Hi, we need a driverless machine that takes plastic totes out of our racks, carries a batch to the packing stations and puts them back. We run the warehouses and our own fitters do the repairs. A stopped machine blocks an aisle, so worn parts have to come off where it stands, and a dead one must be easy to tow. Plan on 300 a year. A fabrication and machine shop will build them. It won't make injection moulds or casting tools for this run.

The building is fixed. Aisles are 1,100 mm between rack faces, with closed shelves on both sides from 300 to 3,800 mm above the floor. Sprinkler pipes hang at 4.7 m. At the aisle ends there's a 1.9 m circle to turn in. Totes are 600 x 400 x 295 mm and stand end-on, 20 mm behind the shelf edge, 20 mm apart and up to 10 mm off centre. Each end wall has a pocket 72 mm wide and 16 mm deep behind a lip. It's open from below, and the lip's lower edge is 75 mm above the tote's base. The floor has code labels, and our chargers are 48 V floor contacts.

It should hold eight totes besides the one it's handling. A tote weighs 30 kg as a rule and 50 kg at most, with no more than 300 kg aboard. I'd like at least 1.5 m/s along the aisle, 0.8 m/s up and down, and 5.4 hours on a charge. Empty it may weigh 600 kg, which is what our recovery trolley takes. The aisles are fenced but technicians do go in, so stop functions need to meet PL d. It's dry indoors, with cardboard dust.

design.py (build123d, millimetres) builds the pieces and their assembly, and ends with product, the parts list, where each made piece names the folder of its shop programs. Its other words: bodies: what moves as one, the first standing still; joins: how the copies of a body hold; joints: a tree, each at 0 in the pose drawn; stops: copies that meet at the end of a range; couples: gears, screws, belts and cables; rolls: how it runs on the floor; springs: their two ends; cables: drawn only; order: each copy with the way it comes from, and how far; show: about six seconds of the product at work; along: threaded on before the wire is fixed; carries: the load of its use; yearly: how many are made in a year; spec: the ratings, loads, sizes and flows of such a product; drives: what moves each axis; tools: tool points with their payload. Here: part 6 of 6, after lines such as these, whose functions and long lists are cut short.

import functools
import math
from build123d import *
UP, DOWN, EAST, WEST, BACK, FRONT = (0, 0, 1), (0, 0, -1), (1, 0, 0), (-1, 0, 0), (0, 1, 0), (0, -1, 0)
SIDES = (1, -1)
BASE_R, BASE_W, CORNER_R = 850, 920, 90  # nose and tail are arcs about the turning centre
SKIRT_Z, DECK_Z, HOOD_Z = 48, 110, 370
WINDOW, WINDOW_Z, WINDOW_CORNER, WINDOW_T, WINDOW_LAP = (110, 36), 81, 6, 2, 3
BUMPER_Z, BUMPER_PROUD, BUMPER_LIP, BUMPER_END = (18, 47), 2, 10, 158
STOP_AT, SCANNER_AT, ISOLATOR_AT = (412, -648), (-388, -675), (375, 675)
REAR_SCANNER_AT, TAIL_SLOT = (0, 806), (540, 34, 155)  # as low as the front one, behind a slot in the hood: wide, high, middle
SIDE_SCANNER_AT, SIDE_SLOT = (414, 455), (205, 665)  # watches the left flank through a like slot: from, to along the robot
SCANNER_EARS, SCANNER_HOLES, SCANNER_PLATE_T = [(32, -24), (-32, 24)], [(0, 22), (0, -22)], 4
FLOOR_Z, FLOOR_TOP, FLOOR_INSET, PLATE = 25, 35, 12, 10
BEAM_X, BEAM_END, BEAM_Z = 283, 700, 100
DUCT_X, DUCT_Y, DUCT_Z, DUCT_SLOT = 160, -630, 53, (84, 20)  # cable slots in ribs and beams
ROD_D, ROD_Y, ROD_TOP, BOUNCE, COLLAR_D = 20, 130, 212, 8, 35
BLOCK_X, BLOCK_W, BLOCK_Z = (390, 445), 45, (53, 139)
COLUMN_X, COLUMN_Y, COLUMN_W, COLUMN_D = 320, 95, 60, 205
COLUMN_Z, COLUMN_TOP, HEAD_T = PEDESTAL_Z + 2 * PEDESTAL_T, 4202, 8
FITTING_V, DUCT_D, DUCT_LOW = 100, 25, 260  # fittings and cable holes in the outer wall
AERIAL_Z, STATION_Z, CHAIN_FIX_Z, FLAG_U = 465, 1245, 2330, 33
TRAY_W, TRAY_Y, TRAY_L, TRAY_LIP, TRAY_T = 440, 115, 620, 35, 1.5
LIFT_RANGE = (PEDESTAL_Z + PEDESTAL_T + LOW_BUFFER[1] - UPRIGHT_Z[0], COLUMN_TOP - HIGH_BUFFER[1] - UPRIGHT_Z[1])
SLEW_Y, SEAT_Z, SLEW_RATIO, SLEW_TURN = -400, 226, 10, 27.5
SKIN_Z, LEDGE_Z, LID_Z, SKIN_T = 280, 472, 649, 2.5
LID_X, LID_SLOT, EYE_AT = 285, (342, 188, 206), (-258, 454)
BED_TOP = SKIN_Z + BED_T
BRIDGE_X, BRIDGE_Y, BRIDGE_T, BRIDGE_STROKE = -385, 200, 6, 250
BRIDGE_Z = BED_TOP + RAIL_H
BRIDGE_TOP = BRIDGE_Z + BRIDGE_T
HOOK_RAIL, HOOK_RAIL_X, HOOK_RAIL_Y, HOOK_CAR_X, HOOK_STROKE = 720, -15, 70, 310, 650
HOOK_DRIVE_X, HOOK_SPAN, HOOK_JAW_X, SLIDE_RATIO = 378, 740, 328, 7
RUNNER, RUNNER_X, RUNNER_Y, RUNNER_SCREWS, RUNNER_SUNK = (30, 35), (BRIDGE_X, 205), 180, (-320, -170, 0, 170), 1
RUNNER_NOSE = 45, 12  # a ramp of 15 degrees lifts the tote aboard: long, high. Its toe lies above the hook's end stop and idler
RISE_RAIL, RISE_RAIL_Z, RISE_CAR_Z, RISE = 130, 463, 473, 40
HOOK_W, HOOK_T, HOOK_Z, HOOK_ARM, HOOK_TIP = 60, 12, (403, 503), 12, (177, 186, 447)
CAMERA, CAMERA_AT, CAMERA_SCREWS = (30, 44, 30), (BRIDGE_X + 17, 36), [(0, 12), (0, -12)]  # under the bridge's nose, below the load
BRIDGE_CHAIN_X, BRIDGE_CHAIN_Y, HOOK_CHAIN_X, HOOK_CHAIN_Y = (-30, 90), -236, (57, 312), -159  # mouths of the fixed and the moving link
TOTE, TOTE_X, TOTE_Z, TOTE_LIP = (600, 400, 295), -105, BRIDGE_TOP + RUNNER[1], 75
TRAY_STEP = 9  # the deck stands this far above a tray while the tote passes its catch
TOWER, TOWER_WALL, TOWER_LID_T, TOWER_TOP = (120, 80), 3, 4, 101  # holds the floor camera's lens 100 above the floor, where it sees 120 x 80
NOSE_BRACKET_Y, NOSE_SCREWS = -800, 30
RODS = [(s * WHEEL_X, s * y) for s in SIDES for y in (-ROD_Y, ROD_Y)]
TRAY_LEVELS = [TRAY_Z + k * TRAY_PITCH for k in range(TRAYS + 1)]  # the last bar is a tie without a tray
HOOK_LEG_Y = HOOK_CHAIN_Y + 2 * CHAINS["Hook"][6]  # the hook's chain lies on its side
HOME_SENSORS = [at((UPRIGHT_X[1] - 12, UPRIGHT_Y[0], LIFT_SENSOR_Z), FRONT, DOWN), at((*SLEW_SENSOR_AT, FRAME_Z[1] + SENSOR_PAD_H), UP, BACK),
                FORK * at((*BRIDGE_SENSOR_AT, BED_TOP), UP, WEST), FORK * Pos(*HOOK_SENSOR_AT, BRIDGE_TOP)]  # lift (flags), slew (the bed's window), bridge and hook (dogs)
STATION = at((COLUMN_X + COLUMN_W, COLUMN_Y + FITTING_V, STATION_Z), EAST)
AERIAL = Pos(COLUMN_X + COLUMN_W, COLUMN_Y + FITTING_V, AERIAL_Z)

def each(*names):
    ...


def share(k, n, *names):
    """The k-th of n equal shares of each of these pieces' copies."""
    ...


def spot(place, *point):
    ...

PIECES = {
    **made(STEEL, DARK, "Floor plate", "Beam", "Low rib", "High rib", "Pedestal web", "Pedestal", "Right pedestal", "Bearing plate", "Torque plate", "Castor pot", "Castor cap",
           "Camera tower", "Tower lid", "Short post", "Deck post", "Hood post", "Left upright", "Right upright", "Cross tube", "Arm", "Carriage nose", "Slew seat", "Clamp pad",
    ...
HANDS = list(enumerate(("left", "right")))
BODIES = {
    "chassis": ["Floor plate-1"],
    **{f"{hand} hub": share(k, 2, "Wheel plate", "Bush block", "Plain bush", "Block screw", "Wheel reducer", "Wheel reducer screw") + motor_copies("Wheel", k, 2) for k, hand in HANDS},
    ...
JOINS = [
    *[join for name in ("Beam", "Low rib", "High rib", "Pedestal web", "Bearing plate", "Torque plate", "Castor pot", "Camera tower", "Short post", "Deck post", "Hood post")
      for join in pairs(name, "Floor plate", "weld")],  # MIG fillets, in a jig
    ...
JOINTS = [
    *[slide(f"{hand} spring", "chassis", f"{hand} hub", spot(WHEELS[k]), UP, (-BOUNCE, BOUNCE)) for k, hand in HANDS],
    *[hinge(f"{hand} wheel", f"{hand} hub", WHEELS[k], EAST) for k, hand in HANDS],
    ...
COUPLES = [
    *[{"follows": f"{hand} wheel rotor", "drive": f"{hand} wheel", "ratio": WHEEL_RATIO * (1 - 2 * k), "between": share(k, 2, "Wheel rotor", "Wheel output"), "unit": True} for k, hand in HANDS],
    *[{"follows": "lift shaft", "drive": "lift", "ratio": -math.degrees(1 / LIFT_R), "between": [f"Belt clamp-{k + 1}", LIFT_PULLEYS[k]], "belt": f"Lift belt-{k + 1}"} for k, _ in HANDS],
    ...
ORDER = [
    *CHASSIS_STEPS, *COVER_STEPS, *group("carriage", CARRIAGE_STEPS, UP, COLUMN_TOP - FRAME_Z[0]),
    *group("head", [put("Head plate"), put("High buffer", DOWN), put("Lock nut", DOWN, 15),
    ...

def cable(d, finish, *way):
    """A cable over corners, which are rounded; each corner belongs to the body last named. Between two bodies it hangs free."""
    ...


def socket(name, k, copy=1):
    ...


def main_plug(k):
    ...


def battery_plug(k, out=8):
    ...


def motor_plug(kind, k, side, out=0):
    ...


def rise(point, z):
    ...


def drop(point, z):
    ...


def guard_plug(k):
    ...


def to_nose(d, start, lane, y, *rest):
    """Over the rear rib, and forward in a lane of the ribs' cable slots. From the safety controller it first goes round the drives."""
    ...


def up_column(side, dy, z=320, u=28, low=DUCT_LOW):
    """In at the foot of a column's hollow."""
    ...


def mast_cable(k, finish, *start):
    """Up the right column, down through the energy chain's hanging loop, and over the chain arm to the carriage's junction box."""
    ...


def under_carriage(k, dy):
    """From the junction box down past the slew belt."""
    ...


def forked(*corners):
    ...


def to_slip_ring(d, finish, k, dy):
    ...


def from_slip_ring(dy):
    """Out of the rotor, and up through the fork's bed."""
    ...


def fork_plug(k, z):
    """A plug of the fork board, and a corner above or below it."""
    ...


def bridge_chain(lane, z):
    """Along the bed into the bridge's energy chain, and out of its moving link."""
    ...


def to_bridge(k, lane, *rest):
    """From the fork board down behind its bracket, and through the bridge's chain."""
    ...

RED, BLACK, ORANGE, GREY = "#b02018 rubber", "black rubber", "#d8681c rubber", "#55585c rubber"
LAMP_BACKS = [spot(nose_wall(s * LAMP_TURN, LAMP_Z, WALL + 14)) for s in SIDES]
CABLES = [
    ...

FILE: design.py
    *[cable(4, GREY, *rise(main_plug(3 + k), 302 + 27 * k), *drop(socket("Contactor", 1, k + 1), 302 + 27 * k)) for k in (0, 1)],
    cable(4, GREY, *rise(socket("Computer", 4), battery_plug(3)[2]), battery_plug(3, 70), battery_plug(3)),
    to_nose(5, guard_plug(0), 0, DUCT_Y, (-BEAM_X - 40, DUCT_Y, DUCT_Z), *drop((*SCANNER_AT, DECK_Z + SCANNER_PLATE_T - 14), DUCT_Z)),
    to_nose(4, main_plug(5), 1, -760, LAMP_BACKS[1]),
    to_nose(4, main_plug(6), 2, -735, (LAMP_BACKS[0][0] - 10, -735, 65), LAMP_BACKS[0]),
    to_nose(4, guard_plug(1), 3, -740, (-140, -780, 42), (-140, -816, 42)),
    to_nose(4, guard_plug(2), 4, DUCT_Y, (BEAM_X + 40, DUCT_Y, DUCT_Z), *drop((*STOP_AT, DECK_Z - 37), DUCT_Z)),
    to_nose(5, socket("Computer", 2), 5, -740, (-90, NOSE_BRACKET_Y - 12, WINDOW_Z), (-45, NOSE_BRACKET_Y - 12, WINDOW_Z)),
    to_nose(5, socket("Computer", 3), 6, 0, *rise((-TOWER[0] / 2 - 20, 0, DUCT_Z), TOWER_TOP + 20), (-34, 0, TOWER_TOP + 20)),
    *[cable(d, GREY, *rise(guard_plug(k), z), *drop(end, z)) for d, k, end, z in (
        (4, 3, socket("Tilt sensor", 0), 165), (5, 5, socket("Computer", 0), 280), (6, 9, main_plug(0), 200))],
    *[cable(5, GREY, *rise(guard_plug(k), z), *drop(socket("Servo drive", 2, copy), z)) for k, copy, z in ((6, 2, 220), (7, 3, 327), (8, 1, 350))],
    *[cable(4, GREY, *rise(socket("Brake release", k), z), *drop(socket("Servo drive", 6, copy), z)) for k, copy, z in ((2, 1, 205), (3, 3, 225), (4, 2, 345))],
    cable(4, RED, *rise(socket("Converter", 3), 176), (100, 450, 176), (100, 450, 235), *drop(socket("Brake release", 1), 235)),
    cable(6, GREY, *rise(socket("Brake release", 0), 235), *up_column(1, 0, 235, 14, DUCT_LOW - 7), (COLUMN_X + 14, COLUMN_Y + FITTING_V, STATION_Z + 7), spot(STATION, 0, 7, 0)),
    cable(5, GREY, *rise(guard_plug(10), 356), *drop((360, 500, 60), 356), (SIDE_SCANNER_AT[0], 500, 60), *drop((*SIDE_SCANNER_AT, DECK_Z + SCANNER_PLATE_T - 14), 60)),
    cable(4, GREY, *rise(guard_plug(11), 165), *drop((-412, 550, 42), 165), (FLOOR_INSET + BUMPER_LIP - BASE_W / 2, 550, 42)),
    cable(5, GREY, *rise(guard_plug(12), 180), *drop((-238, 608, 65), 180), (-238, 795, 65), *drop((*REAR_SCANNER_AT, DECK_Z + SCANNER_PLATE_T - 14), 65)),
    cable(6, GREY, *rise(guard_plug(4), 348), (300, 350, 348), *up_column(1, 4, 348), (COLUMN_X + 28, COLUMN_Y + FITTING_V + 4, STATION_Z), spot(STATION, 4, 0, 0)),
    cable(3, BLACK, *rise(socket("Computer", 1), 335), (-100, 338, 335), *up_column(1, -5, 335), (COLUMN_X + 28, COLUMN_Y + FITTING_V - 5, AERIAL_Z - 55),
          *drop(spot(AERIAL, 16, 0, 26), AERIAL_Z - 55)),
    mast_cable(0, BLACK, *rise(socket("Terminal block", 1), 316), (-300, 350, 320)),
    mast_cable(1, BLACK, *rise(main_plug(2), 308), (-300, 350, 308)),
    *[cable(6, finish, "carriage", box, (box[0], 10 + 12 * j, box[2]), (box[0], 10 + 12 * j, 590 - 25 * j), *drop(motor_plug("Slew", 0, SIDES[j]), 590 - 25 * j))
      for j, finish in enumerate((ORANGE, GREY)) for box in [socket("Junction box", 5 + j)]],
    cable(4, GREY, *under_carriage(0, 26), (-170, 75, 188), (170, 75, 188), (245, 30, 188), (245, 30, 450), (268, 102, 450), *drop(spot(HOME_SENSORS[0], 14, 0, 5), 450)),
    cable(4, GREY, *under_carriage(1, 18), (90, -150, 188), (90, -150, SKIN_Z - 7), spot(HOME_SENSORS[1], 60, 0, 5), spot(HOME_SENSORS[1], 14, 0, 5)),
    to_slip_ring(7, ORANGE, 2, 9), to_slip_ring(7, ORANGE, 3, 0), to_slip_ring(6, GREY, 4, -9),
    cable(7, ORANGE, *from_slip_ring(8), *forked((338, 8, BED_TOP + 5), (338, 195, BED_TOP + 5), (338, 195, 615)), *drop(motor_plug("Slide", 0, 1), 615)),
    cable(7, ORANGE, *from_slip_ring(0), *forked((338, 0, BED_TOP + 5), (338, -207, BED_TOP + 19), (235, -207, BED_TOP + 19)), *bridge_chain(3.5, BED_TOP + 11),
          *forked((180, BRIDGE_CHAIN_Y + 3.5, BRIDGE_TOP + 4), (262, -174, BRIDGE_TOP + 4), (345, -145, BRIDGE_TOP + 4), (376, -105, BRIDGE_TOP + 4), *rise((385, -46, BRIDGE_TOP + 4), 632)), *drop(motor_plug("Slide", 1, 1), 632)),
    cable(6, GREY, *from_slip_ring(-8), *forked((272.5, -8, BED_TOP + 5)), *fork_plug(6, BED_TOP + 5)[::-1]),
    cable(5, GREY, "fork", *fork_plug(4, BED_TOP + 12), *forked((322, -150, BED_TOP + 12), (322, 190, BED_TOP + 12), (322, 190, 592)), *drop(motor_plug("Slide", 0, -1), 592)),
    to_bridge(0, 11, *forked((180, BRIDGE_CHAIN_Y + 11, 335), (225, -195, 335), (225, HOOK_CHAIN_Y, 332), (HOOK_CHAIN_X[0], HOOK_CHAIN_Y, 332)),
              "hook slide", *forked((HOOK_CHAIN_X[1], HOOK_LEG_Y, 332), *rise((366, HOOK_LEG_Y, 332), 385), *rise((268, -85, 385), 610), (228, -85, 610), (228, -14, 610))),
    to_bridge(1, -4, *forked((180, BRIDGE_CHAIN_Y - 4, BRIDGE_TOP + 3), (266, -182, BRIDGE_TOP + 3), (350, -152, BRIDGE_TOP + 3), (383, -108, BRIDGE_TOP + 3), *rise((397, -48, BRIDGE_TOP + 3), 620)), *drop(motor_plug("Slide", 1, -1), 620)),
    to_bridge(2, -10.5, *forked(*[(x, y, BRIDGE_Z - 2.5) for x, y in ((180, BRIDGE_CHAIN_Y - 10.5), (165, -190), (-320, -190))], (-320, CAMERA_AT[1], BRIDGE_Z - 8), (CAMERA_AT[0] + CAMERA[0] / 2, CAMERA_AT[1], BRIDGE_Z - 8))),
    cable(3, GREY, "fork", *fork_plug(7, BED_TOP + 12), spot(HOME_SENSORS[2], -42.5, 0, 5), spot(HOME_SENSORS[2], -14, 0, 5)),
    cable(3, GREY, "bridge", *forked((HOOK_DRIVE_X, 28, 565), (HOOK_DRIVE_X, 50, 565)), *[spot(HOME_SENSORS[3], x, y, 5) for x, y in ((53, 12), (33, 12), (21, 0), (14, 0))]),
    cable(3, GREY, "fork", *fork_plug(3, 485), *forked((257.5, -268, 485), (257.5, -268, EYE_AT[1]), (200, -278, EYE_AT[1]), (EYE_AT[0] + 10, -278, EYE_AT[1]))),
    cable(3, GREY, "fork", *fork_plug(5, BED_TOP + 12), *forked((310, -150, BED_TOP + 12), (310, 204, BED_TOP + 12), (310, 204, 390), (228, 204, 390), (150, 278, 390),
                                                                (100, 278, EYE_AT[1]), (EYE_AT[0] + 10, 278, EYE_AT[1]))),
]

TRAY_LIFT = TRAY_LEVELS[1] + TRAY_T - TOTE_Z  # the deck level with the second tray
TRAY_REACH = {"bridge": 120, "hook travel": 603}  # the tote behind the catch
product = {
    "name": "Tote-handling mast robot with hook fork",
    "yearly": 300,
    "pieces": PIECES,
    "bodies": BODIES,
    "joins": JOINS,
    "joints": JOINTS,
    "couples": COUPLES,
    "stops": [*[{"joint": f"{hand} spring", "at": z, "between": between} for k, hand in HANDS
                for z, between in ((-BOUNCE, [f"Bush block-{2 * k + 1}", f"Stop collar-{2 * k + 1}"]), (BOUNCE, share(k, 2, "Wheel plate", "Top plate")))],
              {"joint": "lift", "at": LIFT_RANGE[0], "between": ["Left upright-1", "Low buffer-1"]}, {"joint": "lift", "at": LIFT_RANGE[1], "between": ["Left upright-1", "High buffer-1"]},
              {"joint": "bridge", "at": 0, "between": ["Bridge carriage-2", "Stop pad-1"]}, {"joint": "bridge", "at": BRIDGE_STROKE, "between": ["Bridge carriage-1", "Stop pad-2"]},
              {"joint": "hook travel", "at": 0, "between": ["Hook carriage-1", "Stop pad-3"]}, {"joint": "hook travel", "at": HOOK_STROKE, "between": ["Hook carriage-1", "Stop pad-4"]}],
    "springs": [{"copy": f"Spring-{k + 1}", "from": [f"{HANDS[k // 2][1]} hub", [x, y, BLOCK_Z[1]]], "to": ["chassis", [x, y, ROD_TOP]]} for k, (x, y) in enumerate(RODS)],
    "rolls": {"along": list(FRONT), "wheels": [[f"{hand} wheel", f"Wheel tread-{k + 1}"] for k, hand in HANDS] + [[f"castor wheel {k + 1}", copy] for k, copy in enumerate(each("Castor wheel"))]},
    "drives": [
        *[{"joint": f"{hand} wheel", "by": share(k, 2, "Wheel stator", "Wheel rotor"), "rated": 36, "peak": 105, "speed": 1030, "brake": True} for k, hand in HANDS],
        {"joint": "lift", "by": ["Lift stator-1", "Lift rotor-1"], "rated": 1400, "peak": 2800, "speed": 1000, "brake": True},
        {"joint": "slew", "by": ["Slew stator-1", "Slew rotor-1"], "rated": 50, "peak": 90, "speed": 90, "brake": True},
        {"joint": "bridge", "by": ["Slide stator-1", "Slide rotor-1"], "rated": 440, "peak": 750, "speed": 500, "brake": True},
        {"joint": "hook travel", "by": ["Slide stator-2", "Slide rotor-2"], "rated": 440, "peak": 750, "speed": 800, "brake": True},
        {"joint": "hook rise", "by": ["Cylinder-1", "Cylinder rod-1"], "rated": 60, "peak": 100, "speed": 80}],
    "tools": [{"on": "Bridge-1", "at": [TOTE_X, SLEW_Y, TOTE_Z], "payload_kg": 30}],
    "cables": CABLES,
    "order": ORDER,
    "carries": [{"on": each("Runner"), "newtons": 500}, {"on": ["Tray-1"], "newtons": 500}],
    "show": [{"move": {"roll": 600}, "seconds": 1}, {"move": {"lift": 1900}, "seconds": 1.2}, {"move": {"lift": TRAY_LIFT + TRAY_STEP, "slew": -90}, "seconds": 1.2},
             {"move": TRAY_REACH, "seconds": 1}, {"move": {"lift": TRAY_LIFT, "hook rise": -RISE}, "seconds": 0.5}, {"move": {"lift": TRAY_LIFT + TRAY_STEP, "hook rise": 0}, "seconds": 0.5},
             {"move": {"bridge": 0, "hook travel": 0}, "seconds": 1}, {"move": {"lift": 0, "slew": 0, "roll": 0}, "seconds": 1.2}],
    "spec": {"grams": 490000, "size": [2 * BASE_R, BASE_W, COLUMN_TOP + HEAD_T + 10], "volts": 48, "run_hours": 5.4,
             "loads": [{"on": "Hook-1", "newtons": 750, "way": list(WEST), "at": [HOOK_TIP[1], SLEW_Y, HOOK_TIP[2] - 8]},  # the drive's peak
                       {"on": "Bridge-1", "newtons": 500, "way": list(DOWN), "at": [RUNNER_X[0] + RUNNER_NOSE[0], SLEW_Y + RUNNER_Y, BRIDGE_TOP]}]},  # a 50 kg tote tipping aboard
}
